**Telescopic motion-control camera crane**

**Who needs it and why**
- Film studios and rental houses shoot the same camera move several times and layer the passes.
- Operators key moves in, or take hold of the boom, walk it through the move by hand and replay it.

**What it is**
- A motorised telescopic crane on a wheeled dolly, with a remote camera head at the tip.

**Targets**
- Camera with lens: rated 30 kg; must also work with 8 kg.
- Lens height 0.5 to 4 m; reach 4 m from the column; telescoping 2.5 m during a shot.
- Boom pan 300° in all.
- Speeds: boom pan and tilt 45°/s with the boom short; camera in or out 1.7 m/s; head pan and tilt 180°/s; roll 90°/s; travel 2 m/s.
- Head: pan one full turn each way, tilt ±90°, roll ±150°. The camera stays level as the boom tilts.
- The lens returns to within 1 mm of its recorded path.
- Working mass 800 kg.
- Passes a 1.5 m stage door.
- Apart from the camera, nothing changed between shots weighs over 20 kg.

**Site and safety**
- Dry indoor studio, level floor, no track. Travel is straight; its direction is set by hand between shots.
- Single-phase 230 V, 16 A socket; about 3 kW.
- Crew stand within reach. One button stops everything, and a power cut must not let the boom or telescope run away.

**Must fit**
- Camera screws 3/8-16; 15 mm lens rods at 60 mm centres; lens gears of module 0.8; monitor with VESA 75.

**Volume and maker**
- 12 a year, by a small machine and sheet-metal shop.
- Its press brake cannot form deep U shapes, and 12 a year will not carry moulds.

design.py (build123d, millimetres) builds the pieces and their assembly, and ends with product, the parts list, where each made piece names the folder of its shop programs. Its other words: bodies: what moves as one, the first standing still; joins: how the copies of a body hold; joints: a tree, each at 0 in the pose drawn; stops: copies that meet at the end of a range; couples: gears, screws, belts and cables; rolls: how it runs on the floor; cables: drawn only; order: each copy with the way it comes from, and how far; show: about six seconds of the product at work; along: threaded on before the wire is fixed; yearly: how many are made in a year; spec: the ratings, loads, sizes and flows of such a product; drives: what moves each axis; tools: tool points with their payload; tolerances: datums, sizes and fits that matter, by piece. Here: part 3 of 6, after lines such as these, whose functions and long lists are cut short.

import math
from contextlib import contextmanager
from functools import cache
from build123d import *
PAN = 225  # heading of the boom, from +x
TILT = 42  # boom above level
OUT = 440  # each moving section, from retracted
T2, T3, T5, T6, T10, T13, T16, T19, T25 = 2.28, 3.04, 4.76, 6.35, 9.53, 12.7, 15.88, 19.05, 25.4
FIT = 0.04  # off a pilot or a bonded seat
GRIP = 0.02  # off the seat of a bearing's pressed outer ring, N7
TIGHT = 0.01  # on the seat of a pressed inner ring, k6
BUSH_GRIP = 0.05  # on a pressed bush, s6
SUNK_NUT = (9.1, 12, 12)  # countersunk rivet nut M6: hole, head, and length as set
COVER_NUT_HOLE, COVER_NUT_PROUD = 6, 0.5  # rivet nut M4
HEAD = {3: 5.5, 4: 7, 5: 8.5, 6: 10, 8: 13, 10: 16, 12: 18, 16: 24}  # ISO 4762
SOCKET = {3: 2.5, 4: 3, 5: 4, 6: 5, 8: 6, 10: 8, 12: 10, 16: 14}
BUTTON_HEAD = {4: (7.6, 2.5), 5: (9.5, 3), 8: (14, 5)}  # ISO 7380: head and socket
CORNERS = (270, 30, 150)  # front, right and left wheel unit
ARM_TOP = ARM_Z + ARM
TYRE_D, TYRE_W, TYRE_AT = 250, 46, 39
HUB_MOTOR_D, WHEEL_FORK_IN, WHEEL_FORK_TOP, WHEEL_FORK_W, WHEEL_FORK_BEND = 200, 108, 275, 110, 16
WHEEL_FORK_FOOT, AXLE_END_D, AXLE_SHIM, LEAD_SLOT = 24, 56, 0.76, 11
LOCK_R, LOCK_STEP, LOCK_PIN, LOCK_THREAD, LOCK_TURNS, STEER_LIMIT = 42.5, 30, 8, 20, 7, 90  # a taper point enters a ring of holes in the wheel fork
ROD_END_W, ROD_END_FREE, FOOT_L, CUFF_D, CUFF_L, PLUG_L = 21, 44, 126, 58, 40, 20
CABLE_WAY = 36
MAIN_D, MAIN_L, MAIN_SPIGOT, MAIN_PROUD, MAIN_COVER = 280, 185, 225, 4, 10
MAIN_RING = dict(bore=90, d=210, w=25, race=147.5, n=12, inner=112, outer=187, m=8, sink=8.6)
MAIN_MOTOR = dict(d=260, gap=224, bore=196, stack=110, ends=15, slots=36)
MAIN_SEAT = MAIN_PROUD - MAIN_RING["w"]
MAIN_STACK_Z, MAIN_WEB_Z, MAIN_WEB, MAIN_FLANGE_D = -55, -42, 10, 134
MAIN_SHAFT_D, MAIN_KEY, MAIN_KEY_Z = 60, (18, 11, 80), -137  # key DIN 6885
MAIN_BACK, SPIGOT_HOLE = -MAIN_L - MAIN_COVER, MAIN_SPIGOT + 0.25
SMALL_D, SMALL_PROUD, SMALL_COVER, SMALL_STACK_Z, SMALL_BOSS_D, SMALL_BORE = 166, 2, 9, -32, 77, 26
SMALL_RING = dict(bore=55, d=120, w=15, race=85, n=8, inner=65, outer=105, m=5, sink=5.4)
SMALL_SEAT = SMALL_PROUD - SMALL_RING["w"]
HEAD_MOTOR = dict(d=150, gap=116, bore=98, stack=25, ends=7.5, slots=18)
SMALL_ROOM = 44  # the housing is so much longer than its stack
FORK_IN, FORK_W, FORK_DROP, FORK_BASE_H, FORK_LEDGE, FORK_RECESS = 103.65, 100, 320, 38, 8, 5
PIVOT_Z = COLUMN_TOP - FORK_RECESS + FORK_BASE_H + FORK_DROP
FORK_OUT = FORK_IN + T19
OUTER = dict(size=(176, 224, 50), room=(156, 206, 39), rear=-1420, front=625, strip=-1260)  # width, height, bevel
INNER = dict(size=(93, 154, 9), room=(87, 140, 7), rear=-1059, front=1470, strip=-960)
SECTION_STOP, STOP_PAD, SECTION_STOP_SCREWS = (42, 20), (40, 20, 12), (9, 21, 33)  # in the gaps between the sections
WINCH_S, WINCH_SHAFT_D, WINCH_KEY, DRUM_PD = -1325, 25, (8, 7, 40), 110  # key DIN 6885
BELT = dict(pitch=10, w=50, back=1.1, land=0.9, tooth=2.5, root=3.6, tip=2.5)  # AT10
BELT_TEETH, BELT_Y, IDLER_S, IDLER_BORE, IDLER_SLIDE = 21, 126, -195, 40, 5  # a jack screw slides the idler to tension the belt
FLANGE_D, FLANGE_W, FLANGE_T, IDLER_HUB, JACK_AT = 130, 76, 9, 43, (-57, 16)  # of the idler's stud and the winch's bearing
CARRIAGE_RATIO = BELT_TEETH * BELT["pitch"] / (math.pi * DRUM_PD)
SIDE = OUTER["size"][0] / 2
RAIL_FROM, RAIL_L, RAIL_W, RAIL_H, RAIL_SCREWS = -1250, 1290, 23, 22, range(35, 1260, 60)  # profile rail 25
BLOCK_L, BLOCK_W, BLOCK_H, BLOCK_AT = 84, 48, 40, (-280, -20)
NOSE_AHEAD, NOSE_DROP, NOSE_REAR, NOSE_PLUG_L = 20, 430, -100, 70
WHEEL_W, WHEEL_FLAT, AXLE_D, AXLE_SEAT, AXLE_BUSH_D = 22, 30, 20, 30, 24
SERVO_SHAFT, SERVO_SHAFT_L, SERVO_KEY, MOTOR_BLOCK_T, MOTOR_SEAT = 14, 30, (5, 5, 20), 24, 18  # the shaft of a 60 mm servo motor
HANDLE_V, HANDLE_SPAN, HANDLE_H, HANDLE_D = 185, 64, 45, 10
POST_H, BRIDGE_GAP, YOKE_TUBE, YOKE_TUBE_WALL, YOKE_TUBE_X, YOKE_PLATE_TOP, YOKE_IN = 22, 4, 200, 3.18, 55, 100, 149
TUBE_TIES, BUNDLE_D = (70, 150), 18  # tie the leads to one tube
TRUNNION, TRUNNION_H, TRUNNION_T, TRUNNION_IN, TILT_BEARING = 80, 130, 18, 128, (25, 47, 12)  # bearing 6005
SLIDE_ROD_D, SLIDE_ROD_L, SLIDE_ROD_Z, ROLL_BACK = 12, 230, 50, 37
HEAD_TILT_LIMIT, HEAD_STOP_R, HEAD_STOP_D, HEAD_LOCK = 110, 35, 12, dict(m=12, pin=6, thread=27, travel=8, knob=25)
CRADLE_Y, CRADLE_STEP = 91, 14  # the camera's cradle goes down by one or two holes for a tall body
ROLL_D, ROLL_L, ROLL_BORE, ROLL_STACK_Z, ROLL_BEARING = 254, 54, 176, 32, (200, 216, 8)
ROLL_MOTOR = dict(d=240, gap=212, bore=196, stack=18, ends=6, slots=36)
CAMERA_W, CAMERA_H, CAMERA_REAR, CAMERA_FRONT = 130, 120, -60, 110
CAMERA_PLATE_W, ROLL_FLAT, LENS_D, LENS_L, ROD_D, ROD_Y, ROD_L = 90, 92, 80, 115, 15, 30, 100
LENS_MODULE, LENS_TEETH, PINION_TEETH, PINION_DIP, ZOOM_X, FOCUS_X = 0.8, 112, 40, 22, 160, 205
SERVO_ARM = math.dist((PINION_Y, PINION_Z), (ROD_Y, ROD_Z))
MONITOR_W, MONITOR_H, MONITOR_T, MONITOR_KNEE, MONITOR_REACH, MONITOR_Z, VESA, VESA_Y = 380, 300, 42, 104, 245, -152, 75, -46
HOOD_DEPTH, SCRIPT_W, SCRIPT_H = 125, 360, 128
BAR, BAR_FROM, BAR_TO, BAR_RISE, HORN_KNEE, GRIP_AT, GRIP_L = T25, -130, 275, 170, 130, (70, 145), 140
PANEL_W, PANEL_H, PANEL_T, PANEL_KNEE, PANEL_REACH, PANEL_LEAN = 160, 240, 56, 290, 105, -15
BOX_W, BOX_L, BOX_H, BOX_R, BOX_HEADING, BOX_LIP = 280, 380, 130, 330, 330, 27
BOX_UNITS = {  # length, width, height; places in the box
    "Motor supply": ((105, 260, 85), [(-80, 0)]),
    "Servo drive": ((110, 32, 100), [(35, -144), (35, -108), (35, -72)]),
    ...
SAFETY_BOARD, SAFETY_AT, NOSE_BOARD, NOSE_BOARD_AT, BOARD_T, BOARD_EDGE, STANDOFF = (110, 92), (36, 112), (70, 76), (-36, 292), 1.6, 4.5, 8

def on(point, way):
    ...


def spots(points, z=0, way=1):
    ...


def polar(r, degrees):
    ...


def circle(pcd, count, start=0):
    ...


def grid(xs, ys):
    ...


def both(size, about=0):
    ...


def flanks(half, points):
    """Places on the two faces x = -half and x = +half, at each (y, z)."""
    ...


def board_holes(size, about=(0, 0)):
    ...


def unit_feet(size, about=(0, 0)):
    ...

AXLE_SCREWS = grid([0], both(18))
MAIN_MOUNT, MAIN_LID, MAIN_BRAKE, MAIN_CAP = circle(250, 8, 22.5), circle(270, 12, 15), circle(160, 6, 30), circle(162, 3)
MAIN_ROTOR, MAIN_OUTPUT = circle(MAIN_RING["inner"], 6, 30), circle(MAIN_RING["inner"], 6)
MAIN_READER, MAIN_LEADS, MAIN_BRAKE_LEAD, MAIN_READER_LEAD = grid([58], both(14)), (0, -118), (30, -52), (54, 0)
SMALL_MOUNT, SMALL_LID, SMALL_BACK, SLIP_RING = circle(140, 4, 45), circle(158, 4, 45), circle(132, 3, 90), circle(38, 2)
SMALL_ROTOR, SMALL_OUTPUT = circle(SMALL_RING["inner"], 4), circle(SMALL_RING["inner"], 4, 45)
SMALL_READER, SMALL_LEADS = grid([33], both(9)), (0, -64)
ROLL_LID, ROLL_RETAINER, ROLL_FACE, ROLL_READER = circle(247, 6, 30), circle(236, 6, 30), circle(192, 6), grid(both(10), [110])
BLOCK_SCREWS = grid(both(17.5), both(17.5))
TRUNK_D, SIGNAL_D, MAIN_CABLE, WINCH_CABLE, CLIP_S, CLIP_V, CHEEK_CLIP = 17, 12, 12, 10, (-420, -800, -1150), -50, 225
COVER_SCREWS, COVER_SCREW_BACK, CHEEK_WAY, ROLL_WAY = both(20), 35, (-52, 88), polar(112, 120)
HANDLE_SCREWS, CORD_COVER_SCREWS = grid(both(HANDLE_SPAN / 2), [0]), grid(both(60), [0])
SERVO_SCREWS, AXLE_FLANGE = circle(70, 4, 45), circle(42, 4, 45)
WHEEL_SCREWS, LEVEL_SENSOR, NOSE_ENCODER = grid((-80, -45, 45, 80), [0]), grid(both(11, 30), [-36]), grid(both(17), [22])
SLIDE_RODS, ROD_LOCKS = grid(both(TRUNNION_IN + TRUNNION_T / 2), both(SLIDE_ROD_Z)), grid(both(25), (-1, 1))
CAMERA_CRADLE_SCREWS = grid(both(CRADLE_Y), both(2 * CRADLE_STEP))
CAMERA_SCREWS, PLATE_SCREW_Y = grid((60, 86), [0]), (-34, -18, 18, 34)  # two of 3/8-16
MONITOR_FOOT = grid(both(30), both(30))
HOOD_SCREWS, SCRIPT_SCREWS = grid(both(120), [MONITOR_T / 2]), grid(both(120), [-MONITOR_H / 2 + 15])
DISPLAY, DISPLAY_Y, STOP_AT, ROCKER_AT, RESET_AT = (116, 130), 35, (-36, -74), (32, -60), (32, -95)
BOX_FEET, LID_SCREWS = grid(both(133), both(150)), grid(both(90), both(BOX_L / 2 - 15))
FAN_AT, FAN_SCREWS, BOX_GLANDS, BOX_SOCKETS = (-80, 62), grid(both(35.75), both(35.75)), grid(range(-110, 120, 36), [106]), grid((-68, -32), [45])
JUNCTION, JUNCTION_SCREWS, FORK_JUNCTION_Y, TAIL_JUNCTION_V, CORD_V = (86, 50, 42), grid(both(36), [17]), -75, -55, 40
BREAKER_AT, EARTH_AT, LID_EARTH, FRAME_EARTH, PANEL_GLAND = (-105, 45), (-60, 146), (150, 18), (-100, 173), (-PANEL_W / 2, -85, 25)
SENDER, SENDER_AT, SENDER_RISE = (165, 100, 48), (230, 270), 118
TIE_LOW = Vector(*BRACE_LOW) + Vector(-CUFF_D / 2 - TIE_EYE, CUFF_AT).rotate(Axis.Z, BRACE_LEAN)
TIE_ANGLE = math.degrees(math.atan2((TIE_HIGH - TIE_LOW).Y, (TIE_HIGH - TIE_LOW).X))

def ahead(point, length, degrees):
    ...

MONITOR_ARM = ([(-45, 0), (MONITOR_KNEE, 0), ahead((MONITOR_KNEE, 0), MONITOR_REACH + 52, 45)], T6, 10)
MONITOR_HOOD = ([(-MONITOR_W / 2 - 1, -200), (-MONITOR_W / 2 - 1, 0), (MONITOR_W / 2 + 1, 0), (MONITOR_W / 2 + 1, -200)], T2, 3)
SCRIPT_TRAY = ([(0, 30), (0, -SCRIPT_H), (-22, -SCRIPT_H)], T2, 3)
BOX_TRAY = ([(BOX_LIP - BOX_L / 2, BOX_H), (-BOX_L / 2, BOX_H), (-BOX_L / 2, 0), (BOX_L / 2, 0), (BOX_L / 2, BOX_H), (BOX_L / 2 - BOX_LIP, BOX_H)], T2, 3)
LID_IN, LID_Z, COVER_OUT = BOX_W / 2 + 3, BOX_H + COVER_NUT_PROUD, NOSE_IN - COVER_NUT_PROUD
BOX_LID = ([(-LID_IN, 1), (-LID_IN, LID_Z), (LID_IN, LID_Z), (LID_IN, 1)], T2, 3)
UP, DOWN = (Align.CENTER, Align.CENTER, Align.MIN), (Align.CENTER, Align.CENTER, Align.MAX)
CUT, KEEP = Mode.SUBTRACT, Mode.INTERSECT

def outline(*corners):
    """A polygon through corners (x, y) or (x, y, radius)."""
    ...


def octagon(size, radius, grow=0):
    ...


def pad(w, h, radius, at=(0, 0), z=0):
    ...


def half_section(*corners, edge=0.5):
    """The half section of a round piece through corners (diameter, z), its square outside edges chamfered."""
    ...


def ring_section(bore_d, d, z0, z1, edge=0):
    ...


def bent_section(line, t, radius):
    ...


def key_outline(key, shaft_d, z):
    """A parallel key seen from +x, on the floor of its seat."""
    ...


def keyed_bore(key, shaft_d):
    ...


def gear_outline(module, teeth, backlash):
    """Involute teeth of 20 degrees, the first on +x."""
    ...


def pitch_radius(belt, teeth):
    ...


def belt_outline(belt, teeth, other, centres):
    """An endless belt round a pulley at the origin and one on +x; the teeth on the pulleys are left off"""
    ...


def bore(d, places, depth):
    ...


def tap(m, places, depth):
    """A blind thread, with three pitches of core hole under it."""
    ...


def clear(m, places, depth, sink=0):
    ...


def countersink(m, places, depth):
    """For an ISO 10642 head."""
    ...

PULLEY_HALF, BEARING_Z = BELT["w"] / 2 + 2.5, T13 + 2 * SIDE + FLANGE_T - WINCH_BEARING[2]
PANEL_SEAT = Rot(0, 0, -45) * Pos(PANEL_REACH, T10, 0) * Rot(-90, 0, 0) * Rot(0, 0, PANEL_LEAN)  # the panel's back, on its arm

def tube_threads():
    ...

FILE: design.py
def make_yoke_idle_plate():
    half, swing = YOKE_TUBE_X + 15, HEAD_TILT_LIMIT - math.degrees(0.5 / HEAD_STOP_R)
    with BuildPart() as plate:
        extrude(outline((half, YOKE_PLATE_TOP, 2), (-half, YOKE_PLATE_TOP, 2), (-half, 62, 15), (-40, -48, 36), (40, -48, 36), (half, 62, 15)), T25)
        extrude(outline((42, 86, 8), (-42, 86, 8), (-36, 50, 8), (36, 50, 8)), T25, mode=CUT)
        bore(TILT_BEARING[1] - GRIP, spots([(0, 0)], T25), TILT_BEARING[2] + 1)
        bore(40, spots([(0, 0)], T25), T25)
        with BuildSketch(Plane.XY.offset(T25)):  # the stop pin runs in this groove
            SlotArc(Edge.make_three_point_arc(*[polar(HEAD_STOP_R, turn - 90) for turn in (-swing, 0, swing)]), HEAD_STOP_D + 1)
        extrude(amount=-8, mode=CUT)
        bore(HEAD_LOCK["m"], spots([(0, HEAD_STOP_R)], T25), T25)
        tube_threads()
    return plate.part


def rod_locks(height):
    return [on((x, way * height, TRUNNION_T / 2), (0, way, 0)) for x, way in ROD_LOCKS]


def trunnion_block():
    extrude(pad(TRUNNION, TRUNNION_H, 8), TRUNNION_T)
    bore(SLIDE_ROD_D, [on((-TRUNNION / 2, y, TRUNNION_T / 2), (-1, 0, 0)) for y in both(SLIDE_ROD_Z)], TRUNNION)
    bore(6, rod_locks(TRUNNION_H / 2), TRUNNION_H / 2 - SLIDE_ROD_Z)


TILT_HUB_L = YOKE_IN + T25 - SMALL_PROUD - TRUNNION_IN


def make_gimbal_hub():
    with BuildPart() as hub:
        Cylinder(SMALL_BOSS_D / 2, TILT_HUB_L, align=UP)
        Cylinder((SMALL_RING["bore"] - 0.1) / 2, TILT_HUB_L + 5, align=UP)
        trunnion_block()
        bore(CABLE_WAY, spots([(0, 0)], 0, -1), TILT_HUB_L + 5)
        clear(5, spots(SMALL_OUTPUT, 0, -1), TILT_HUB_L, sink=17)
        bore(13, flanks(TRUNNION / 2, [(0, TRUNNION_T / 2)]), TRUNNION / 2)  # the leads come out here
    return hub.part


def make_gimbal_journal():
    shoulder = YOKE_IN - TRUNNION_IN
    with BuildPart() as journal:
        Cylinder(15, shoulder, align=UP)
        Cylinder((TILT_BEARING[0] + TIGHT) / 2, shoulder + TILT_BEARING[2], align=UP)
        trunnion_block()
        bore(15, spots([(0, 0)], 0, -1), shoulder + TILT_BEARING[2])
        bore(6, spots([(0, HEAD_STOP_R)], TRUNNION_T), TRUNNION_T)
        bore(HEAD_LOCK["pin"] + 0.2, spots([(0, -HEAD_STOP_R)], TRUNNION_T), TRUNNION_T)
    return journal.part


ROLL_SEAT = ROLL_L - ROLL_BEARING[2]


def make_roll_housing():
    stator, seat = ROLL_MOTOR["d"] + FIT, ROLL_BEARING[1] - GRIP
    with BuildPart() as housing:
        revolve(half_section((stator, 0), (ROLL_D, 0), (ROLL_D, ROLL_L), (seat, ROLL_L), (seat, ROLL_SEAT), (211, ROLL_SEAT), (211, 41), (236, 41),
                             (236, ROLL_STACK_Z), (stator, ROLL_STACK_Z)), Axis.Z)
        tap(3, spots(ROLL_LID, 0, -1), 8)
        tap(3, spots(ROLL_RETAINER, ROLL_L), 7)
    return housing.part


def make_roll_drum():
    seat, journal = ROLL_MOTOR["bore"] - FIT, ROLL_BEARING[0] + TIGHT
    with BuildPart() as drum:
        revolve(half_section((184, 8), (seat, 8), (seat, ROLL_STACK_Z), (205, ROLL_STACK_Z), (205, ROLL_SEAT), (journal, ROLL_SEAT), (journal, ROLL_L), (184, ROLL_L)), Axis.Z)
        tap(4, spots(ROLL_FACE, ROLL_L), 12)
    return drum.part


def make_roll_retainer():
    with BuildPart() as ring:
        revolve(ring_section(211, ROLL_D, 0, T3), Axis.Z)
        clear(3, spots(ROLL_RETAINER, T3), T3)
    return ring.part


def make_gimbal_plate():
    with BuildPart() as plate:
        with BuildSketch():
            Circle(ROLL_D / 2)
            with Locations(*grid([0], both(SLIDE_ROD_Z))):
                RectangleRounded(2 * (TRUNNION_IN + TRUNNION_T), 44, 8)
            Circle(ROLL_BORE / 2, mode=CUT)
        extrude(amount=T6)
        clear(3, spots(ROLL_LID, T6), T6)
        clear(6, spots(SLIDE_RODS, T6), T6)
        clear(3, spots(ROLL_READER, T6), T6)
        bore(9, spots([ROLL_WAY], T6), T6)  # the motor's and the reader's lead
    return plate.part


def make_roll_face():
    with BuildPart() as plate:
        revolve(ring_section(ROLL_BORE, 205, 0, T10), Axis.Z)
        countersink(4, spots(ROLL_FACE, T10), T10)
        bore(6, spots(CAMERA_CRADLE_SCREWS, T10), T10)
    return plate.part


def make_camera_cradle():
    seat, top = -CAMERA_H / 2 - T13, 5 * CRADLE_STEP - 3
    half = [(58, -ROLL_FLAT, 15), (CRADLE_Y + 11, -50, 15), (CRADLE_Y + 11, top, 8), (CRADLE_Y - 10, top, 8), (CRADLE_Y - 10, -46, 10), (53, seat, 10)]
    with BuildPart() as cradle:
        extrude(outline(*half, *[(-x, *rest) for x, *rest in reversed(half)]), T16)
        clear(6, spots(grid(both(CRADLE_Y), [k * CRADLE_STEP for k in (-2, -1, 0, 2, 3, 4)]), T16), T16)
        clear(6, [on((x, -ROLL_FLAT, T16 / 2), (0, -1, 0)) for x in PLATE_SCREW_Y], ROLL_FLAT + seat)
    return cradle.part


def make_camera_plate():
    with BuildPart() as plate:
        extrude(pad(CAMERA_FRONT - CAMERA_REAR, CAMERA_PLATE_W, 4, ((CAMERA_FRONT + CAMERA_REAR) / 2, 0)), T13)
        bore(6, spots(grid([ROLL_L + T10 + T16 / 2 - TRUNNION / 2 - step for step in range(0, 85, 28)], PLATE_SCREW_Y), T13), T13)
        extrude(pad(60, 10.2, 5, (68, 0)), T13, mode=CUT)  # the camera slides for balance on its 3/8-16 screws, ISO 1222
        tap(6, [on((CAMERA_FRONT, y, T13 / 2), (1, 0, 0)) for y in both(ROD_Y)], 13)  # 15 mm rods at 60 centres
    return plate.part


# ---- Monitor and electronics
MONITOR_SEAT = Pos(MONITOR_KNEE, 0) * Rot(0, 0, 45) * Pos(MONITOR_REACH, 0, VESA_Y) * Rot(90, 0, 180)  # the monitor's back, on its arm
VESA_HOLES = grid(both(VESA / 2), both(VESA / 2, VESA_Y))  # VESA 75


def make_monitor_arm():
    with BuildPart() as arm:
        extrude(bent_section(*MONITOR_ARM), 50, both=True)
        clear(6, [on((x, 0, z), (0, -1, 0)) for x, z in MONITOR_FOOT], T6)
        clear(4, [MONITOR_SEAT * p for p in spots(VESA_HOLES)], T6)
    return arm.part


def make_monitor_hood():
    half = MONITOR_W / 2 + 10
    with BuildPart() as hood:
        extrude(bent_section(*MONITOR_HOOD), HOOD_DEPTH)
        extrude(Plane.ZY * outline((0, 10), (HOOD_DEPTH, 10), (HOOD_DEPTH, -20), (MONITOR_T, -200, 10), (0, -200)), half, both=True, mode=KEEP)
        extrude(Plane.XZ * outline((half, MONITOR_T), (half - 24, MONITOR_T), (half - 110, HOOD_DEPTH), (half, HOOD_DEPTH)), 210, both=True, mode=CUT)  # clears the boom
        clear(4, [on((x, 0, z), (0, -1, 0)) for x, z in HOOD_SCREWS], T2)
    return hood.part


def make_script_tray():
    with BuildPart() as tray:
        extrude(bent_section(*SCRIPT_TRAY), SCRIPT_W / 2, both=True)
        extrude(Plane.XZ * pad(44, SCRIPT_W, 10), 2 * SCRIPT_H, both=True, mode=KEEP)
        clear(4, [on((0, y + MONITOR_H / 2, x), (-1, 0, 0)) for x, y in SCRIPT_SCREWS], T2)
    return tray.part


def make_electronics_tray():
    floor = lambda points: [on((y, 0, x), (0, -1, 0)) for x, y in points]
    end = lambda way, points: [on((way * BOX_L / 2, z, x), (way, 0, 0)) for x, z in points]
    with BuildPart() as tray:
        extrude(bent_section(*BOX_TRAY), BOX_W / 2, both=True)
        clear(6, floor(BOX_FEET), T2)
        clear(4, floor([p for size, places in BOX_UNITS.values() for at in places for p in unit_feet(size, at)]), T2)
        clear(3, floor(board_holes(SAFETY_BOARD, SAFETY_AT)), T2)
        clear(4, floor([EARTH_AT]), T2)
        bore(22.3, end(1, [BREAKER_AT]), T2)
        clear(4, end(-1, [(FAN_AT[0] + x, FAN_AT[1] + z) for x, z in FAN_SCREWS]), T2)
        bore(9, end(-1, [(FAN_AT[0] + x, FAN_AT[1] + z) for x, z in circle(38, 9) + circle(64, 15)]), T2)
        bore(COVER_NUT_HOLE, [on((y, BOX_H, x), (0, 1, 0)) for x, y in LID_SCREWS], T2)
        bore(25.2, end(1, BOX_GLANDS + BOX_SOCKETS), T2)
    return tray.part


def make_electronics_lid():
    with BuildPart() as lid:
        extrude(bent_section(*BOX_LID), BOX_L / 2, both=True)
        clear(4, [on((x, LID_Z, y), (0, -1, 0)) for x, y in LID_SCREWS], T2)
        clear(4, [on((-LID_IN, LID_EARTH[1], -LID_EARTH[0]), (1, 0, 0))], T2)
        with BuildSketch(Plane.ZY):
            with Locations((-90, BOX_H / 2)):
                with GridLocations(14, 0, 9, 1):
                    SlotOverall(70, 6, rotation=90)
        extrude(amount=BOX_W, both=True, mode=CUT)
    return lid.part


def bare_board(size):
    with BuildPart() as board:
        Box(*size, BOARD_T, align=UP)
        bore(3.2, spots(board_holes(size), BOARD_T), BOARD_T)
    return board.part


def make_safety_board():
    return bare_board(SAFETY_BOARD)


def make_nose_board():
    return bare_board(NOSE_BOARD)


# ---- Standard parts
def shank(m, length):
    tip = min(0.12 * m, 0.6)
    return (m, tip - length), (m - 2 * tip, -length), (0, -length)


def hexagon(flats, z):
    with BuildSketch(Plane.XY.offset(z)) as shape:
        RegularPolygon(flats / 2, 6, major_radius=False)
    return shape.sketch


def make_cap_screw(m, length):
    with BuildPart() as screw:
        revolve(half_section((0, m), (0.9 * HEAD[m], m), (HEAD[m], 0.9 * m), (HEAD[m], 0), (m, 0), *shank(m, length), edge=0), Axis.Z)
        extrude(hexagon(SOCKET[m], m), -0.55 * m, mode=CUT)
    return screw.part


def make_button_screw(m, length):
    head, socket = BUTTON_HEAD[m]
    with BuildPart() as screw:
        revolve(half_section((0, 0.55 * m), (0.9 * m, 0.55 * m), (0.78 * head, 0.35 * m), (head, 0.08 * m), (head, 0), (m, 0), *shank(m, length), edge=0), Axis.Z)
        extrude(hexagon(socket, 0.55 * m), -0.35 * m, mode=CUT)
    return screw.part


def make_countersunk_screw(m, length):
    with BuildPart() as screw:
        revolve(half_section((0, 0), (2.24 * m, 0), (m, -0.62 * m), *shank(m, length), edge=0), Axis.Z)
        extrude(hexagon((m + 1) / 2, 0), -0.4 * m, mode=CUT)
    return screw.part


def make_nut(m, flats, height):
    with BuildPart() as nut:
        extrude(hexagon(flats, 0), height)
        bore(m, spots([(0, 0)], height), height)
    return nut.part


def make_pin(d, length):
    with BuildPart() as pin:
        revolve(ring_section(0, d, 0, length, edge=0.5), Axis.Z)
    return pin.part


def make_ring(bore_d, d, length):
    with BuildPart() as ring:
        revolve(ring_section(bore_d, d, 0, length, edge=0.4), Axis.Z)
    return ring.part


def make_outer_ring(bore_d, d, w):
    return make_ring(bore_d + 0.45 * (d - bore_d) + 0.1, d, w)


def make_inner_ring(bore_d, d, w):
    return make_ring(bore_d, bore_d + 0.45 * (d - bore_d), w)


def make_roller_ring(bore_d, d, w):
    with BuildPart() as ring:
        revolve(ring_section(bore_d, d, -w / 2, w / 2, edge=0.3), Axis.Z)
    return ring.part


def make_flanged_bush(bore_d, d, flange_d, flange, length):
    with BuildPart() as bush:
        revolve(half_section((bore_d, flange), (flange_d, flange), (flange_d, 0), (d + BUSH_GRIP, 0), (d + BUSH_GRIP, -length), (bore_d, -length)), Axis.Z)
    return bush.part


def make_key(key, shaft_d):
    with BuildPart() as piece:
        extrude(key_outline(key, shaft_d, 0), key[1])
    return piece.part


def make_standoff(height):
    with BuildPart() as standoff:
        extrude(hexagon(5.5, 0), height)
        Cylinder(1.5, 6, align=DOWN)
        bore(3, spots([(0, 0)], height), 7)
    return standoff.part


def make_rod_end():
    with BuildPart() as end:
        Cylinder(21, 15, rotation=(90, 0, 0))
        fillet(end.edges().filter_by(GeomType.CIRCLE), 2)
        Cylinder(11.5, ROD_END_W, rotation=(90, 0, 0))
        Cylinder(8, 66, align=UP)
        Cylinder(8.05, ROD_END_W, rotation=(90, 0, 0), mode=CUT)
    return end.part


def make_steering_lock():
    """Its point tapers 1 in 10, and seats in the fork's hole at z = 0."""
    with BuildPart() as knob:
        revolve(half_section((0, -8), (LOCK_PIN - 0.8, -8), (LOCK_PIN + 0.4, 4), (10, 4), (10, 96), (16, 96), (16, 104), (40, 106), (40, 118), (0, 118)), Axis.Z)
        bore(12, spots(circle(45, 7), 118), 16)
    return knob.part


def make_plunger_body(size):
    m, pin = size["m"], size["pin"] + 0.06
    with BuildPart() as body:
        extrude(hexagon(m + 3, 0), m / 3)
        revolve(ring_section(0, m, -size["thread"], m + 4, edge=0.5), Axis.Z)
        bore(pin, spots([(0, 0)], m), m + size["thread"])
        bore(pin / 2, spots([(0, 0)], m + 4), 4)
    return body.part


def make_plunger_pin(size):
    """Drawn back, in its rest position."""
    m, pin, knob = size["m"], size["pin"], size["knob"]
    stem, neck = pin / 2 - 0.1, m + 4 + size["travel"]
    with BuildPart() as piece:
        revolve(half_section((0, -size["thread"]), (pin, -size["thread"]), (pin, m), (stem, m), (stem, neck), (m, neck), (m, neck + 8), (knob, neck + 12), (knob, neck + 20), (0, neck + 20), edge=1), Axis.Z)
    return piece.part


def make_buffer(d, height, m):
    with BuildPart() as buffer:
        revolve(half_section((0, -10), (m, -10), (m, 0), (d, 0), (d, height), (0, height)), Axis.Z)
    return buffer.part


def make_stop_pad():
    with BuildPart() as piece:
        Box(*STOP_PAD, align=(Align.MIN, Align.CENTER, Align.MIN))
    return piece.part


TERMINAL_L = 34


def make_rope_terminal(thread):
    with BuildPart() as terminal:
        revolve(half_section((0, -thread), (6, -thread), (6, 9), (8, 9), (8, TERMINAL_L), (0, TERMINAL_L)), Axis.Z)
        extrude(hexagon(10, 0), 5)
    return terminal.part


def make_rope_adjuster():
    with BuildPart() as terminal:
        revolve(half_section((0, -25), (6, -25), (6, 9), (8, 9), (8, TERMINAL_L), (0, TERMINAL_L)), Axis.Z)
        extrude(hexagon(3, -25), 3, mode=CUT)
    return terminal.part


RIVET_NUT_D = 4  # thread
RIVET_NUT_BODY = 5.9  # body diameter
RIVET_NUT_HEAD = 6.9  # head diameter
RIVET_NUT_HT = 0.5  # head thickness
RIVET_NUT_L = 10.5  # whole length before setting
RIVET_NUT_TL = 4.5  # threaded length, at the far end
RIVET_NUT_NECK = 4.7  # bore of the thin-walled neck


def make_rivet_nut_nut():
    with BuildPart() as nut:
        Cylinder(RIVET_NUT_HEAD / 2, RIVET_NUT_HT, align=(Align.CENTER, Align.CENTER, Align.MIN))
        Cylinder(RIVET_NUT_BODY / 2, RIVET_NUT_L - RIVET_NUT_HT, align=(Align.CENTER, Align.CENTER, Align.MAX))
        chamfer(nut.faces().sort_by(Axis.Z)[0].edges(), 0.4)
        with Locations((0, 0, (RIVET_NUT_HT - RIVET_NUT_L) / 2 - 0.3)):
            with PolarLocations(RIVET_NUT_BODY / 2, 24):  # straight knurl
                Box(0.3, 0.06 * RIVET_NUT_BODY, RIVET_NUT_L - RIVET_NUT_HT - 0.6, mode=Mode.SUBTRACT)
        Cylinder(RIVET_NUT_D / 2, 3 * RIVET_NUT_L, mode=Mode.SUBTRACT)
        with Locations((0, 0, RIVET_NUT_HT - RIVET_NUT_L + RIVET_NUT_TL)):  # the neck that folds
            Cylinder(RIVET_NUT_NECK / 2, RIVET_NUT_L, align=(Align.CENTER, Align.CENTER, Align.MIN), mode=Mode.SUBTRACT)
    return nut.part


def make_section_rivet_nut():
    """As set; its bulge behind the wall is left off"""
    hole, head, length = SUNK_NUT
    with BuildPart() as nut:
        revolve(half_section((6, 0), (head, 0), (hole, (hole - head) / 2), (hole, -length), (6, -length), edge=0), Axis.Z)
    return nut.part


def make_breaker():
    with BuildPart() as breaker:
        revolve(half_section((0, 14), (16, 14), (16, 6), (28, 6), (28, 0), (22, 0), (22, -16), (20, -16), (20, -45), (0, -45)), Axis.Z)
    return breaker.part


def make_port(d, length, way=0, thread=12):
    """A panel socket with its plug, or a gland with its way."""
    with BuildPart() as port:
        revolve(half_section((0, -thread), (d, -thread), (d, length - 5), (d - 4, length), (0, length)), Axis.Z)
        extrude(hexagon(d + 3, 0), 5)
        if way:
            Hole(way / 2)
    return port.part


def make_grommet(hole, way, t):
    with BuildPart() as grommet:
        revolve(half_section((way, 2), (hole + 4, 2), (hole + 4, 0), (hole, 0), (hole, -t), (hole + 1, -t), (hole, -t - 1.5), (way, -t - 1.5)), Axis.Z)
    return grommet.part


def make_earth_stud():
    with BuildPart() as earth:
        revolve(ring_section(0, 4, -7, 14), Axis.Z)
        Cylinder(4.5, 1, align=UP)
        extrude(hexagon(7, 1), 9)
    return earth.part


CLIP_EYE, SIGNAL_EYE = (11, 0, 7 + TRUNK_D / 2), (11, 0, 7.2 + TRUNK_D + SIGNAL_D / 2)


def make_cable_clip():
    with BuildPart() as clip:
        extrude(pad(24, 15, 2, (4, 0)), 6.5)
        for grow, mode in ((1.4, Mode.ADD), (0.2, CUT)):
            for eye, d in ((CLIP_EYE, TRUNK_D), (SIGNAL_EYE, SIGNAL_D)):
                with Locations(Pos(*eye) * Rot(0, 90, 0)):
                    Cylinder(d / 2 + grow, 5, mode=mode)
        clear(5, spots([(0, 0)], 6.5), 6.5)
        bore(10.5, spots([(0, 0)], 6.5), 3.5)
    return clip.part


def make_tube_tie():
    with BuildPart() as tie:
        with BuildSketch():
            for grow, mode in ((1.4, Mode.ADD), (0, CUT)):
                for y, d in ((0, T25), ((T25 + BUNDLE_D) / 2 + 1, BUNDLE_D)):
                    with Locations((0, y)):
                        Circle(d / 2 + grow, mode=mode)
        extrude(amount=6)
    return tie.part


def make_nose_handle():
    half = HANDLE_SPAN / 2
    with BuildPart() as handle:
        with BuildLine(Plane.XZ):
            FilletPolyline((-half, 0), (-half, HANDLE_H), (half, HANDLE_H), (half, 0), radius=16)
        with BuildSketch():
            with Locations((-half, 0)):
                Circle(HANDLE_D / 2)
        sweep()
        bore(5, spots(HANDLE_SCREWS, 0, -1), 12)
    return handle.part

# ---- Bought drive parts
def make_stator(motor):
    """Hangs below z = 0, where its rim meets the housing's shoulder."""
    with BuildPart() as stack:
        with BuildSketch():
            Circle(motor["d"] / 2)
            Circle(motor["gap"] / 2, mode=CUT)
            with PolarLocations(motor["gap"] / 2, motor["slots"]):
                Rectangle(3, 2, mode=CUT)
        extrude(amount=-motor["stack"])
    return stack.part


def make_windings(motor):
    with BuildPart() as windings:
        for z in (0, -motor["stack"] - motor["ends"]):
            revolve(ring_section(motor["gap"] + 4, motor["d"] - 7, z, z + motor["ends"], edge=2), Axis.Z)
    return windings.part


def make_rotor(motor):
    outer = motor["gap"] / 2 - 0.6
    with BuildPart() as rotor:
        with BuildSketch():
            Circle(outer)
            Circle(motor["bore"] / 2, mode=CUT)
            with PolarLocations(outer, motor["slots"] + 6):
                Rectangle(6, 1, mode=CUT)  # between the magnets
        extrude(amount=-motor["stack"])
    return rotor.part


def race(ring, play):
    """The row of crossed rollers stands as one ridge on the inner ring"""
    d, w = ring["race"] + play, ring["w"]
    return (d, 0), (d, w / 4), (d + w / 2, w / 2), (d, 3 * w / 4), (d, w)


def make_crossed_outer(ring):
    with BuildPart() as piece:
        revolve(half_section(*race(ring, 0.1), (ring["d"], ring["w"]), (ring["d"], 0)), Axis.Z)
        clear(ring["m"], spots(circle(ring["outer"], ring["n"]), ring["w"]), ring["w"], sink=ring["sink"])
    return piece.part


def make_crossed_inner(ring):
    with BuildPart() as piece:
        revolve(half_section(*race(ring, 0), (ring["bore"], ring["w"]), (ring["bore"], 0)), Axis.Z)
        bore(ring["m"], spots(circle(ring["inner"], ring["n"]), ring["w"]), ring["w"])
    return piece.part


MAIN_BRAKE_SIZE = dict(d=176, hub=88, length=110, pack=34, key=MAIN_KEY, shaft=MAIN_SHAFT_D)  # six discs
WINCH_BRAKE_SIZE = dict(d=148, hub=42, length=78, pack=20, key=WINCH_KEY, shaft=WINCH_SHAFT_D)  # three discs, pressed less hard than the main brake's


def make_brake_discs(size):
    """The pack of friction discs is drawn as one"""
    rim, hub, top, end = size["d"] - 36, size["hub"], 7.9 + size["pack"], size["key"][2] + 8
    with BuildPart() as discs:
        revolve(half_section((0, 1), (hub, 1), (hub, 8.1), (rim, 8.1), (rim, top), (hub, top), (hub, end), (0, end)), Axis.Z)
        extrude(keyed_bore(size["key"], size["shaft"]), end, mode=CUT)
    return discs.part


def brake_section(size):
    d, way, top = size["d"], size["hub"] + 0.2, 8 + size["pack"]
    return half_section((way, 0), (d, 0), (d, size["length"]), (way, size["length"]), (way, top), (d - 32, top), (d - 32, 8), (way, 8))


def make_main_brake():
    with BuildPart() as brake:
        revolve(brake_section(MAIN_BRAKE_SIZE), Axis.Z)
        bore(8, spots(MAIN_BRAKE, 0, -1), 16)
    return brake.part


def make_winch_brake():
    length = WINCH_BRAKE_SIZE["length"]
    with BuildPart() as brake:
        revolve(brake_section(WINCH_BRAKE_SIZE), Axis.Z)
        clear(6, spots(SMALL_BACK, length), length)
    return brake.part


ENCODER_LOCKS = [on((33, 0, -14), (1, 0, 0)), on((0, 33, -14), (0, 1, 0))]


def make_main_encoder_ring():
    with BuildPart() as ring:
        revolve(half_section((50, 0), (81.5, 0), (81.5, -10), (66, -10), (66, -18), (50, -18)), Axis.Z)
        bore(4, ENCODER_LOCKS, 9)
    return ring.part


def make_small_encoder_ring():
    with BuildPart() as ring:
        revolve(half_section((80, 3), (88 - FIT, 3), (88 - FIT, 0), (97, 0), (97, -3), (80, -3)), Axis.Z)
    return ring.part


def make_sensor(size, at, screws, sink=0):
    with BuildPart() as sensor:
        extrude(pad(*size[:2], 2, at), size[2])
        clear(3, spots(screws, size[2]), size[2], sink)
    return sensor.part


def make_roll_reader():
    with BuildPart() as reader:
        extrude(pad(28, 20, 2, (0, 104)), 7.7)
        bore(3, spots(ROLL_READER, 7.7), 7.7)
    return reader.part


def make_leveller_encoder():
    with BuildPart() as encoder:
        revolve(half_section((0, 3.5), (14, 3.5), (14, 0), (38, 0), (38, 18), (0, 18), edge=1), Axis.Z)
        extrude(pad(44, 18, 4, (0, 18)), 4)
        clear(3, spots(NOSE_ENCODER, 4), 4)
    return encoder.part


def make_slip_ring():
    with BuildPart() as ring:
        revolve(half_section((0, -3), (46, -3), (46, 0), (SMALL_BORE - 0.2, 0), (SMALL_BORE - 0.2, 42), (0, 42)), Axis.Z)
        clear(3, spots(SLIP_RING), 3)
    return ring.part


AXLE_END = WHEEL_FORK_IN - AXLE_SHIM


def make_hub_stator():
    with BuildPart() as stator:
        revolve(ring_section(0, AXLE_END_D, -AXLE_END, AXLE_END, edge=1), Axis.Z)
        Cylinder(80, 60)
        for way in (-1, 1):
            bore(10, spots([p[::-1] for p in AXLE_SCREWS], way * AXLE_END, way), 20)
    return stator.part


def make_hub_rotor():
    half = WHEEL_FORK_IN - 6
    with BuildPart() as rotor:
        revolve(half_section((56.1, -half), (HUB_MOTOR_D - 30, -half), (HUB_MOTOR_D, 14 - half), (HUB_MOTOR_D, half - 14), (HUB_MOTOR_D - 30, half), (56.1, half),
                             (56.1, half - 16), (161.4, half - 16), (161.4, 16 - half), (56.1, 16 - half)), Axis.Z)
    return rotor.part


def make_tyre():
    with BuildPart() as tyre:
        revolve(Plane.XZ * outline((HUB_MOTOR_D / 2 - FIT, -TYRE_W / 2), (TYRE_D / 2, -TYRE_W / 2, 10), (TYRE_D / 2, TYRE_W / 2, 10), (HUB_MOTOR_D / 2 - FIT, TYRE_W / 2)), Axis.Z)
    return tyre.part


def make_leveller_motor():
    with BuildPart() as motor:
        extrude(pad(60, 60, 4), -10)
        extrude(octagon((60, 60, 9), 2), -94)
        Cylinder(25, 3, align=UP)
        bore(5, spots(SERVO_SCREWS), 10)
        bore(SERVO_SHAFT + 0.1, spots([(0, 0)], 3), 12)
        bore(37, spots([(0, 0)], -9), 52)
    return motor.part


def make_leveller_rotor():
    with BuildPart() as rotor:
        revolve(half_section((0, -60), (36, -60), (36, -10), (SERVO_SHAFT, -10), (SERVO_SHAFT, SERVO_SHAFT_L), (0, SERVO_SHAFT_L)), Axis.Z)
        extrude(key_outline(SERVO_KEY, SERVO_SHAFT, SERVO_SHAFT_L - 12), SERVO_KEY[1])
    return rotor.part


def pulley_rim(belt, teeth):
    tip, half = pitch_radius(belt, teeth) - belt["land"], belt["w"] / 2 + 1
    with BuildSketch() as rim:
        Circle(tip)
        with PolarLocations(tip, teeth):
            Rectangle(2 * belt["tooth"], belt["root"] + belt["tip"], mode=CUT)
    extrude(rim.sketch, half, both=True)
    for z in (half, -half - 1.5):
        revolve(ring_section(0, 2 * tip + 5, z, z + 1.5), Axis.Z)


def make_pulley(belt, teeth, key, bore_d, screw, hub=10):
    with BuildPart() as pulley:
        pulley_rim(belt, teeth)
        Cylinder(10, hub, align=UP)
        extrude(keyed_bore(key, bore_d), hub, both=True, mode=CUT)
        bore(screw, [on((-pitch_radius(belt, teeth), 0, 0), (-1, 0, 0))], pitch_radius(belt, teeth))  # for the set screw
    return pulley.part


def make_carriage_pulley():
    with BuildPart() as pulley:
        pulley_rim(BELT, BELT_TEETH)
        Cylinder(16, BELT_Y - SIDE - FLANGE_T, align=DOWN)
        extrude(keyed_bore(WINCH_KEY, WINCH_SHAFT_D), 2 * BELT["w"], both=True, mode=CUT)
    return pulley.part


def make_idler_pulley():
    with BuildPart() as pulley:
        pulley_rim(BELT, BELT_TEETH)
        bore(47, spots([(0, 0)], PULLEY_HALF), 2 * PULLEY_HALF - IDLER_HUB)
        Cylinder(IDLER_BORE / 2, 2 * BELT["w"], mode=CUT)
        chamfer([e for e in pulley.edges().filter_by(GeomType.CIRCLE) if abs(e.radius - IDLER_BORE / 2) < 0.01], 0.5)
    return pulley.part


def make_belt(belt, teeth, other, centres):
    with BuildPart() as piece:
        extrude(belt_outline(belt, teeth, other, centres), belt["w"] / 2, both=True)
    return piece.part


def rail_outline(play=0):
    w, waist = RAIL_W / 2 + play, 8.5 + play
    half = [(w, 0), (w, 7 + play), (waist, 10 + play), (waist, 13 - play), (w, 16 - play), (w, RAIL_H + play)]
    return Plane.YZ * outline(*half, *[(-y, z) for y, z in reversed(half)])


def make_carriage_rail():
    with BuildPart() as rail:
        extrude(rail_outline(), RAIL_L)
        clear(6, spots(grid(RAIL_SCREWS, [0]), RAIL_H), RAIL_H, sink=9)
    return rail.part


def make_carriage_block():
    with BuildPart() as block:
        extrude(pad(BLOCK_L, BLOCK_W, 2, z=5.5), BLOCK_H - 5.5)
        extrude(rail_outline(0.03), BLOCK_L, both=True, mode=CUT)
        bore(6, spots(BLOCK_SCREWS, BLOCK_H), 8)
    return block.part


# ---- Camera, and the bought electrics
def make_camera():
    """z runs along the lens axis, y is up."""
    with BuildPart() as camera:
        extrude(pad(CAMERA_W, CAMERA_H, 15, z=CAMERA_REAR), CAMERA_FRONT - CAMERA_REAR)
        chamfer(camera.edges().group_by(Axis.Z)[0] + camera.edges().group_by(Axis.Z)[-1], 3)
        extrude(pad(92, 106, 8, z=CAMERA_REAR), -40)  # battery
        extrude(pad(44, 16, 4, (0, CAMERA_H / 2 + 4), -40), 140)
        extrude(Plane.ZY * outline((45, 70), (95, 70), (95, 98, 8), (205, 98, 6), (205, 120, 8), (45, 120, 18)), 15, both=True)  # handle
        for x in both(CAMERA_W / 2):
            with Locations(*[(x, 0, z) for z in range(50, 100, 9)]):
                Box(6, 64, 4, mode=CUT)
        bore(10, flanks(CAMERA_W / 2, grid((-30, -10, 10, 30), [-51])), 5)
        bore(9.525, [on((0, -CAMERA_H / 2, z), (0, -1, 0)) for z, _ in CAMERA_SCREWS], 11)  # 3/8-16, ISO 1222
    return camera.part


def make_lens():
    with BuildPart() as lens:
        revolve(half_section((0, CAMERA_FRONT), (64, CAMERA_FRONT), (64, CAMERA_FRONT + 14), (LENS_D, CAMERA_FRONT + 22), (LENS_D, CAMERA_FRONT + LENS_L),
                             (LENS_D - 8, CAMERA_FRONT + LENS_L), (LENS_D - 12, CAMERA_FRONT + LENS_L - 6), (0, CAMERA_FRONT + LENS_L - 2)), Axis.Z)
        for z in (ZOOM_X, FOCUS_X):
            revolve(ring_section(LENS_D - 4.1, LENS_D, z - 5.1, z + 5.1), Axis.Z, mode=CUT)
    return lens.part


def make_lens_ring():
    with BuildPart() as ring:
        extrude(gear_outline(LENS_MODULE, LENS_TEETH, 0.08), 5, both=True)
        Cylinder(LENS_D / 2 - 2, 10, mode=CUT)
    return ring.part


def make_lens_pinion():
    with BuildPart() as pinion:
        extrude(gear_outline(LENS_MODULE, PINION_TEETH, 0.08), 3.5, both=True)
        Cylinder(3, 18, align=DOWN)
    return pinion.part


def make_lens_servo():
    """The pinion's axis is z; the rod lies on +x."""
    with BuildPart() as servo:
        revolve(ring_section(0, 28, -47, -6, edge=1.5), Axis.Z)
        extrude(pad(SERVO_ARM + 22, 24, 11, (SERVO_ARM / 2 + 1, 0), -30), 20)
        bore(6.1, spots([(0, 0)], -6), 12.1)
        bore(ROD_D, spots([(SERVO_ARM, 0)], -10), 20)
        extrude(pad(14, 1.5, 0.5, (SERVO_ARM + 9, 0), -30), 20, mode=CUT)
    return servo.part


def make_lens_rod():
    with BuildPart() as rod:
        revolve(half_section((0, -10), (6, -10), (6, 0), (ROD_D, 0), (ROD_D, ROD_L), (0, ROD_L)), Axis.Z)
    return rod.part


def make_slide_rod():
    with BuildPart() as rod:
        revolve(ring_section(0, SLIDE_ROD_D - FIT, 0, SLIDE_ROD_L, edge=0.8), Axis.Z)
        bore(6, spots([(0, 0)], 0, -1), 16)
    return rod.part


def make_matte_box():
    with BuildPart() as box:
        revolve(ring_section(LENS_D, LENS_D + 10, -12, 0), Axis.Z)
        extrude(pad(124, 116, 6), 12)
        loft([pad(120, 112, 6, z=12), pad(160, 150, 8, z=36)])
        loft([pad(112, 104, 4, z=12), pad(154, 144, 5, z=36)], mode=CUT)
        bore(LENS_D - 6, spots([(0, 0)], 12), 12)
    return box.part


def make_camera_screw():
    with BuildPart() as screw:
        revolve(half_section((0, 5), (18, 5), (18, 0), (9.525, 0), (9.525, -20), (0, -20)), Axis.Z)
        extrude(hexagon(4.8, 5), -4, mode=CUT)
    return screw.part


def make_monitor():
    with BuildPart() as monitor:
        extrude(pad(MONITOR_W, MONITOR_H, 8), MONITOR_T)
        extrude(pad(MONITOR_W - 28, MONITOR_H - 50, 1, (0, 10), MONITOR_T), -3, mode=CUT)
        with Locations(*[(x, 17 - MONITOR_H / 2, MONITOR_T) for x in range(-150, 30, 30)]):
            Cylinder(6, 4, align=UP)
        bore(4, spots(VESA_HOLES + SCRIPT_SCREWS, 0, -1), 10)
        bore(4, [on((x, MONITOR_H / 2, z), (0, 1, 0)) for x, z in HOOD_SCREWS], 10)
    return monitor.part


def make_monitor_screen():
    with BuildPart() as screen:
        extrude(pad(MONITOR_W - 32, MONITOR_H - 54, 1, (0, 10), MONITOR_T - 3), 2)
    return screen.part


def make_display():
    with BuildPart() as display:
        extrude(pad(*DISPLAY, 4), 3)
        extrude(pad(DISPLAY[0] - 10.6, DISPLAY[1] - 10.6, 3), -22)
    return display.part


def make_stop_button():
    with BuildPart() as button:
        revolve(half_section((0, 39), (30, 38), (40, 32), (40, 24), (22, 20), (22, 11), (29.5, 11), (29.5, 0), (22, 0), (22, -16), (20, -16), (20, -40), (0, -40)), Axis.Z)
    return button.part


def make_rocker():
    with BuildPart() as rocker:
        revolve(half_section((0, 0), (22, 0), (22, -16), (20, -16), (20, -40), (0, -40)), Axis.Z)
        extrude(pad(62, 28, 5), 8)
        extrude(Plane.XZ * outline((-26, 8), (26, 8), (26, 20, 3), (0, 14, 20), (-26, 20, 3)), 9, both=True)
    return rocker.part


def make_unit(size):
    """A ribbed case with two tapped feet."""
    length, width, height = size
    with BuildPart() as unit:
        extrude(pad(length, width, 3), height)
        with Locations((0, 0, height)):
            with GridLocations(10, 0, int(length / 10) - 1, 1):
                Box(4, width - 12, 5, mode=CUT)
        bore(4, spots(unit_feet(size), 0, -1), 10)
    return unit.part


def make_fan():
    with BuildPart() as fan:
        extrude(pad(80, 80, 4), 25)
        revolve(ring_section(32, 77, 0, 25), Axis.Z, mode=CUT)
        with Locations(*[Rot(0, 0, a) * Pos(27, 0, 12) * Rot(40, 0, 0) for a in range(0, 360, 72)]):
            Box(24, 18, 1.5)
        bore(4, spots(FAN_SCREWS, 25), 25)
    return fan.part


def make_set_screw(m, length):
    with BuildPart() as screw:
        revolve(half_section((0, 0), (m, 0), *shank(m, length), edge=0), Axis.Z)
        extrude(hexagon(m / 2, 0), -m / 2, mode=CUT)
    return screw.part


def make_threaded_rod(m, length):
    with BuildPart() as rod:
        revolve(half_section((0, 0), (m, 0), *shank(m, length), edge=0), Axis.Z)
    return rod.part


def make_insert():
    with BuildPart() as insert:
        revolve(ring_section(4, 5, -8, 0), Axis.Z)
    return insert.part


# ---- Where the copies go, in the order of assembly
PLACES, BODIES, JOINS, ORDER, JOINTS, STOPS = {}, {"dolly": []}, [], [[]], [], []
SCREW_KINDS = {"Cap": "ISO4762", "Button": "ISO7380", "Countersunk": "ISO10642"}
SCREWS = {}
FLIP = Rot(180, 0, 0)
X, Y, Z = Vector(1, 0, 0), Vector(0, 1, 0), Vector(0, 0, 1)


def lift(z):
    return Pos(0, 0, z)


def side(y):
    """Stands a flat piece upright at y, its z toward -y."""
    return Pos(0, y, 0) * Rot(90, 0, 0)


def other_side(y):
    """Stands a flat piece upright at y, its z toward +y."""
    return side(y) * Rot(0, 180, 0)


def across(x):
    """Stands a piece upright at x, its z toward +x."""
    return Plane.YZ.offset(x).location


def point(frame, *at):
    return [round(v, 4) for v in (frame * Pos(*(at or (0, 0, 0)))).position]


def toward(frame, way=Z):
    return [round(v, 7) for v in (frame * Pos(way)).position - frame.position]


def put(name, body, places, way=None, travel=40, join=None, **more):
    """Puts copies in, each along its own z unless a way is given. Copies that come the same way share a step."""
    names, steps = [], {}
    for place in places if isinstance(places, list) else [places]:
        PLACES.setdefault(name, []).append(place)
        names.append(f"{name}-{len(PLACES[name])}")
        steps.setdefault(tuple(way or toward(place)), []).append(names[-1])
    BODIES.setdefault(body, []).extend(names)
    ORDER[-1].extend({"put": some, "from": list(along), "travel": travel, **more} for along, some in steps.items())
    if join:
        JOINS.extend([copy, other, join[0]] for copy in names for other in join[1:])
    return names if isinstance(places, list) else names[0]


def screws(m, length, body, frame, places, kind="Cap", deep=2, **more):
    """Every screw in a metal thread is set with medium thread lock."""
    name = f"{kind} screw M{m}x{length}"
    SCREWS[name] = {"bought": f"{SCREW_KINDS[kind]} M{m}x{length}"}
    return put(name, body, [frame * p for p in places], travel=length + deep, **more)


@contextmanager
def unit(way, travel=40, **more):
    """The parts of a bought unit go in as one."""
    ORDER.append([])
    yield
    steps = ORDER.pop()
    ORDER[-1].append({"put": [copy for step in steps for copy in step["put"]], "from": way, "travel": travel, **more})


@contextmanager
def group(name, way, travel, **more):
    """Built aside, then put in as a whole."""
    ORDER.append([])
    yield
    ORDER[0].append({"group": name, "steps": ORDER.pop()})
    ORDER[-1].append({"put": ["@" + name], "from": way, "travel": travel, **more})


def joint(name, kind, parent, child, frame, way=Z, span=None, **more):
    JOINTS.append({"name": name, "type": kind, "on": parent, "moves": child, "at": point(frame), "axis": toward(frame, way), **({"range": list(span)} if span else {}), **more})


def stop(name, at, *between):
    STOPS.append({"joint": name, "at": at, "between": list(between)})


def plunger(name, body, frame, size):
    with unit(toward(frame), size["thread"] + 5):
        pair = [put(f"{name} body", body, frame), put(f"{name} pin", name.lower(), frame)]
    joint(name.lower(), "slide", body, name.lower(), frame, span=(-size["travel"], 0), holds_by=pair)


def bearing(name, frame, way, outer, inner, travel=30):
    """outer, inner: the body of each ring, and its join if it has one."""
    with unit(toward(frame, way), travel):
        return [put(f"{name} {ring} ring", body, frame, join=join) for ring, (body, *join) in (("outer", outer), ("inner", inner))]


def stator(name, body, frame, motor, housing):
    with unit(toward(frame, -Z), motor["stack"] + 40):
        put(f"{name} stator", body, frame, join=("glue", housing))
        put(f"{name} windings", body, frame)


def crossed_bearing(name, ring, fixed, moving, still, turning, seat):
    with unit(toward(still), ring["w"] + 5):
        put(f"{name} outer ring", fixed, still * lift(seat))
        put(f"{name} inner ring", moving, turning * lift(seat))
    screws(ring["m"], 30 if ring["m"] == 8 else 16, fixed, still, spots(circle(ring["outer"], ring["n"]), seat + ring["w"] - ring["sink"]))


def main_drive(name, fixed, moving, still, turning):
    back = toward(still, -Z)
    housing = put("Main housing", fixed, still)
    stator("Main motor", fixed, still * lift(MAIN_STACK_Z), MAIN_MOTOR, housing)
    crossed_bearing("Main bearing", MAIN_RING, fixed, moving, still, turning, MAIN_SEAT)
    with group(f"{name} rotor", back, MAIN_L):
        put("Main shaft", moving, turning)
        drum = put("Rotor drum", moving, turning, back, 180)
        put("Main motor rotor", moving, turning * lift(MAIN_STACK_Z), back, 115, ("glue", drum))
        put("Main key", moving, turning * lift(MAIN_KEY_Z), toward(turning, X), 12, path=[toward(turning, 12 * X), toward(turning, -130 * Z)])
    screws(8, 50, moving, turning, spots(MAIN_ROTOR, MAIN_WEB_Z - MAIN_WEB, -1))
    with group(f"{name} brake", back, 150):
        cover = put("Main cover", fixed, still * lift(-MAIN_L))
        put("Main grommet", fixed, still * Pos(*MAIN_LEADS, MAIN_BACK) * FLIP, travel=18, join=("snap", cover))
        with unit(toward(still)):
            put("Main brake", fixed, still * lift(3 - MAIN_L))
            put("Main brake disc", moving, turning * lift(3 - MAIN_L))
        screws(8, 16, fixed, still, spots(MAIN_BRAKE, MAIN_BACK + 8.4, -1))
    screws(5, 20, fixed, still, spots(MAIN_LID, MAIN_BACK, -1))
    put("Main encoder ring", moving, turning * lift(MAIN_BACK - 0.5), back, 25)
    put("Small set screw", moving, [turning * lift(MAIN_BACK - 0.5) * p * lift(-4 - FIT / 2) for p in ENCODER_LOCKS], travel=10)
    put("Main encoder reader", fixed, still * lift(MAIN_BACK) * FLIP)
    screws(3, 20, fixed, still, spots(MAIN_READER, MAIN_BACK - 10, -1))
    cap = put("Encoder cap", fixed, still * lift(MAIN_BACK), back)
    put("Cap grommet", fixed, [still * p for p in spots([MAIN_READER_LEAD, MAIN_BRAKE_LEAD], MAIN_BACK - 24, -1)], travel=8, join=("snap", cap))
    put("Shaft grommet", fixed, still * lift(MAIN_BACK - 24) * FLIP, travel=8, join=("snap", cap))
    screws(4, 16, fixed, still, spots(MAIN_CAP, MAIN_BACK - 4, -1))


def small_drive(name, size, motor, fixed, moving, still, turning):
    back, end = toward(still, -Z), -motor["stack"] - SMALL_ROOM
    housing = put(f"{size} housing", fixed, still)
    stator(f"{size} motor", fixed, still * lift(SMALL_STACK_Z), motor, housing)
    crossed_bearing("Small bearing", SMALL_RING, fixed, moving, still, turning, SMALL_SEAT)
    with group(f"{name} rotor", back, -end):
        hub = put(f"{size} rotor hub", moving, turning)
        put(f"{size} motor rotor", moving, turning * lift(SMALL_STACK_Z), back, -end, ("glue", hub))
        put("Small encoder ring", moving, turning * lift(end + 10), back, 10, ("glue", hub))
    screws(5, 30, moving, turning, spots(SMALL_ROTOR, -30, -1))
    with group(f"{name} cover", back, 20):
        cover = put("Small cover", fixed, still * lift(end))
        put("Small grommet", fixed, still * Pos(*SMALL_LEADS, end - SMALL_COVER) * FLIP, travel=16, join=("snap", cover))
        put("Small encoder reader", fixed, still * lift(end + 2))
        screws(3, 12, fixed, still, spots(SMALL_READER, end + 6.7))
    screws(4, 16, fixed, still, spots(SMALL_LID, end - SMALL_COVER, -1))
    return hub


def clip(body, frame):
    put("Cable clip", body, frame, travel=10)
    screws(5, 12, body, frame, [lift(3)], "Button")


def earth(frame):
    """A stud through sheet, on a spot that is left bare."""
    put("Earth stud", "dolly", frame, travel=10)
    put("Earth nut", "dolly", frame * lift(-T2) * FLIP, travel=8)


def board(name, body, frame, size):
    put("Standoff", body, [frame * p for p in spots(board_holes(size))], travel=10)
    put(name, body, frame * lift(STANDOFF), travel=10)
    screws(3, 8, body, frame, spots(board_holes(size), STANDOFF + BOARD_T))


def junction(body, frame):
    put("Junction box", body, frame)
    screws(3, 50, body, frame, spots(JUNCTION_SCREWS, JUNCTION[2]))


FLOOR = Location()
PAN_DRIVE = lift(ARM_TOP)
FORK = lift(PIVOT_Z) * Rot(0, 0, PAN)
BOOM = FORK * Rot(0, -TILT, 0)
TILT_DRIVE = FORK * other_side(-FORK_OUT)
MIDDLE_AT, INNER_AT, CARRIAGE = BOOM * Pos(OUT, 0, 0), BOOM * Pos(2 * OUT, 0, 0), BOOM * Pos(-OUT * CARRIAGE_RATIO, 0, 0)
WINCH = BOOM * Pos(WINCH_S, -SIDE - T13, 0) * Rot(-90, 0, 0)
TAIL = BOOM * Pos(OUTER["rear"], 0, 0)
TAIL_BAR = TAIL * side(0) * Pos(0, HORN_KNEE) * Rot(0, 0, -TILT) * Pos(BAR / 2, BAR_RISE) * Rot(0, 180, 0)
KNEE = TAIL_BAR * Plane((-BAR / 2, 0, PANEL_KNEE), x_dir=Z, z_dir=-Y).location
PANEL = KNEE * PANEL_SEAT
NOSE = INNER_AT * Pos(INNER["front"] + NOSE_AHEAD, 0, -NOSE_DROP)
LEVELLER = NOSE * Rot(0, TILT, 0)
HEAD_PLATE = LEVELLER * lift(-WHEEL_FLAT - T10)
HEAD_BACK = HEAD_MOTOR["stack"] + SMALL_ROOM + SMALL_COVER
HEAD_PAN = HEAD_PLATE * lift(-POST_H - HEAD_BACK) * FLIP
YOKE = Pos(HEAD_PAN.position) * FLIP  # the lens looks along +x
GIMBAL = YOKE * lift(SMALL_PROUD + BRIDGE_GAP + T13 + YOKE_TUBE + YOKE_PLATE_TOP) * FLIP
HEAD_TILT = GIMBAL * other_side(-YOKE_IN - T25)
CAMERA = GIMBAL * Pos(-ROLL_BACK, 0)
ROLL, OPTIC = CAMERA * across(-TRUNNION / 2), CAMERA * across(0)
MONITOR_FOOT_AT = FORK * Pos(0, -FORK_OUT, MONITOR_Z + VESA_Y) * FLIP
MONITOR = MONITOR_FOOT_AT * MONITOR_SEAT
BOX = Rot(0, 0, BOX_HEADING) * Pos(BOX_R, 0, ARM_TOP + T13)
SENDER_BRACKET = Rot(0, 0, CORNERS[2]) * side(-1.5 * T10) * Pos(*ahead(tuple(TIE_LOW), sum(SENDER_AT) / 2, TIE_ANGLE))
FORK_JUNCTION = FORK * Pos(0, FORK_JUNCTION_Y, -FORK_DROP)
TAIL_JUNCTION = TAIL * lift(TAIL_JUNCTION_V) * Rot(0, 0, 180) * across(T10)
WHEEL_NAMES = ("front", "right", "left")
RAYS = [Rot(0, 0, corner) for corner in CORNERS]
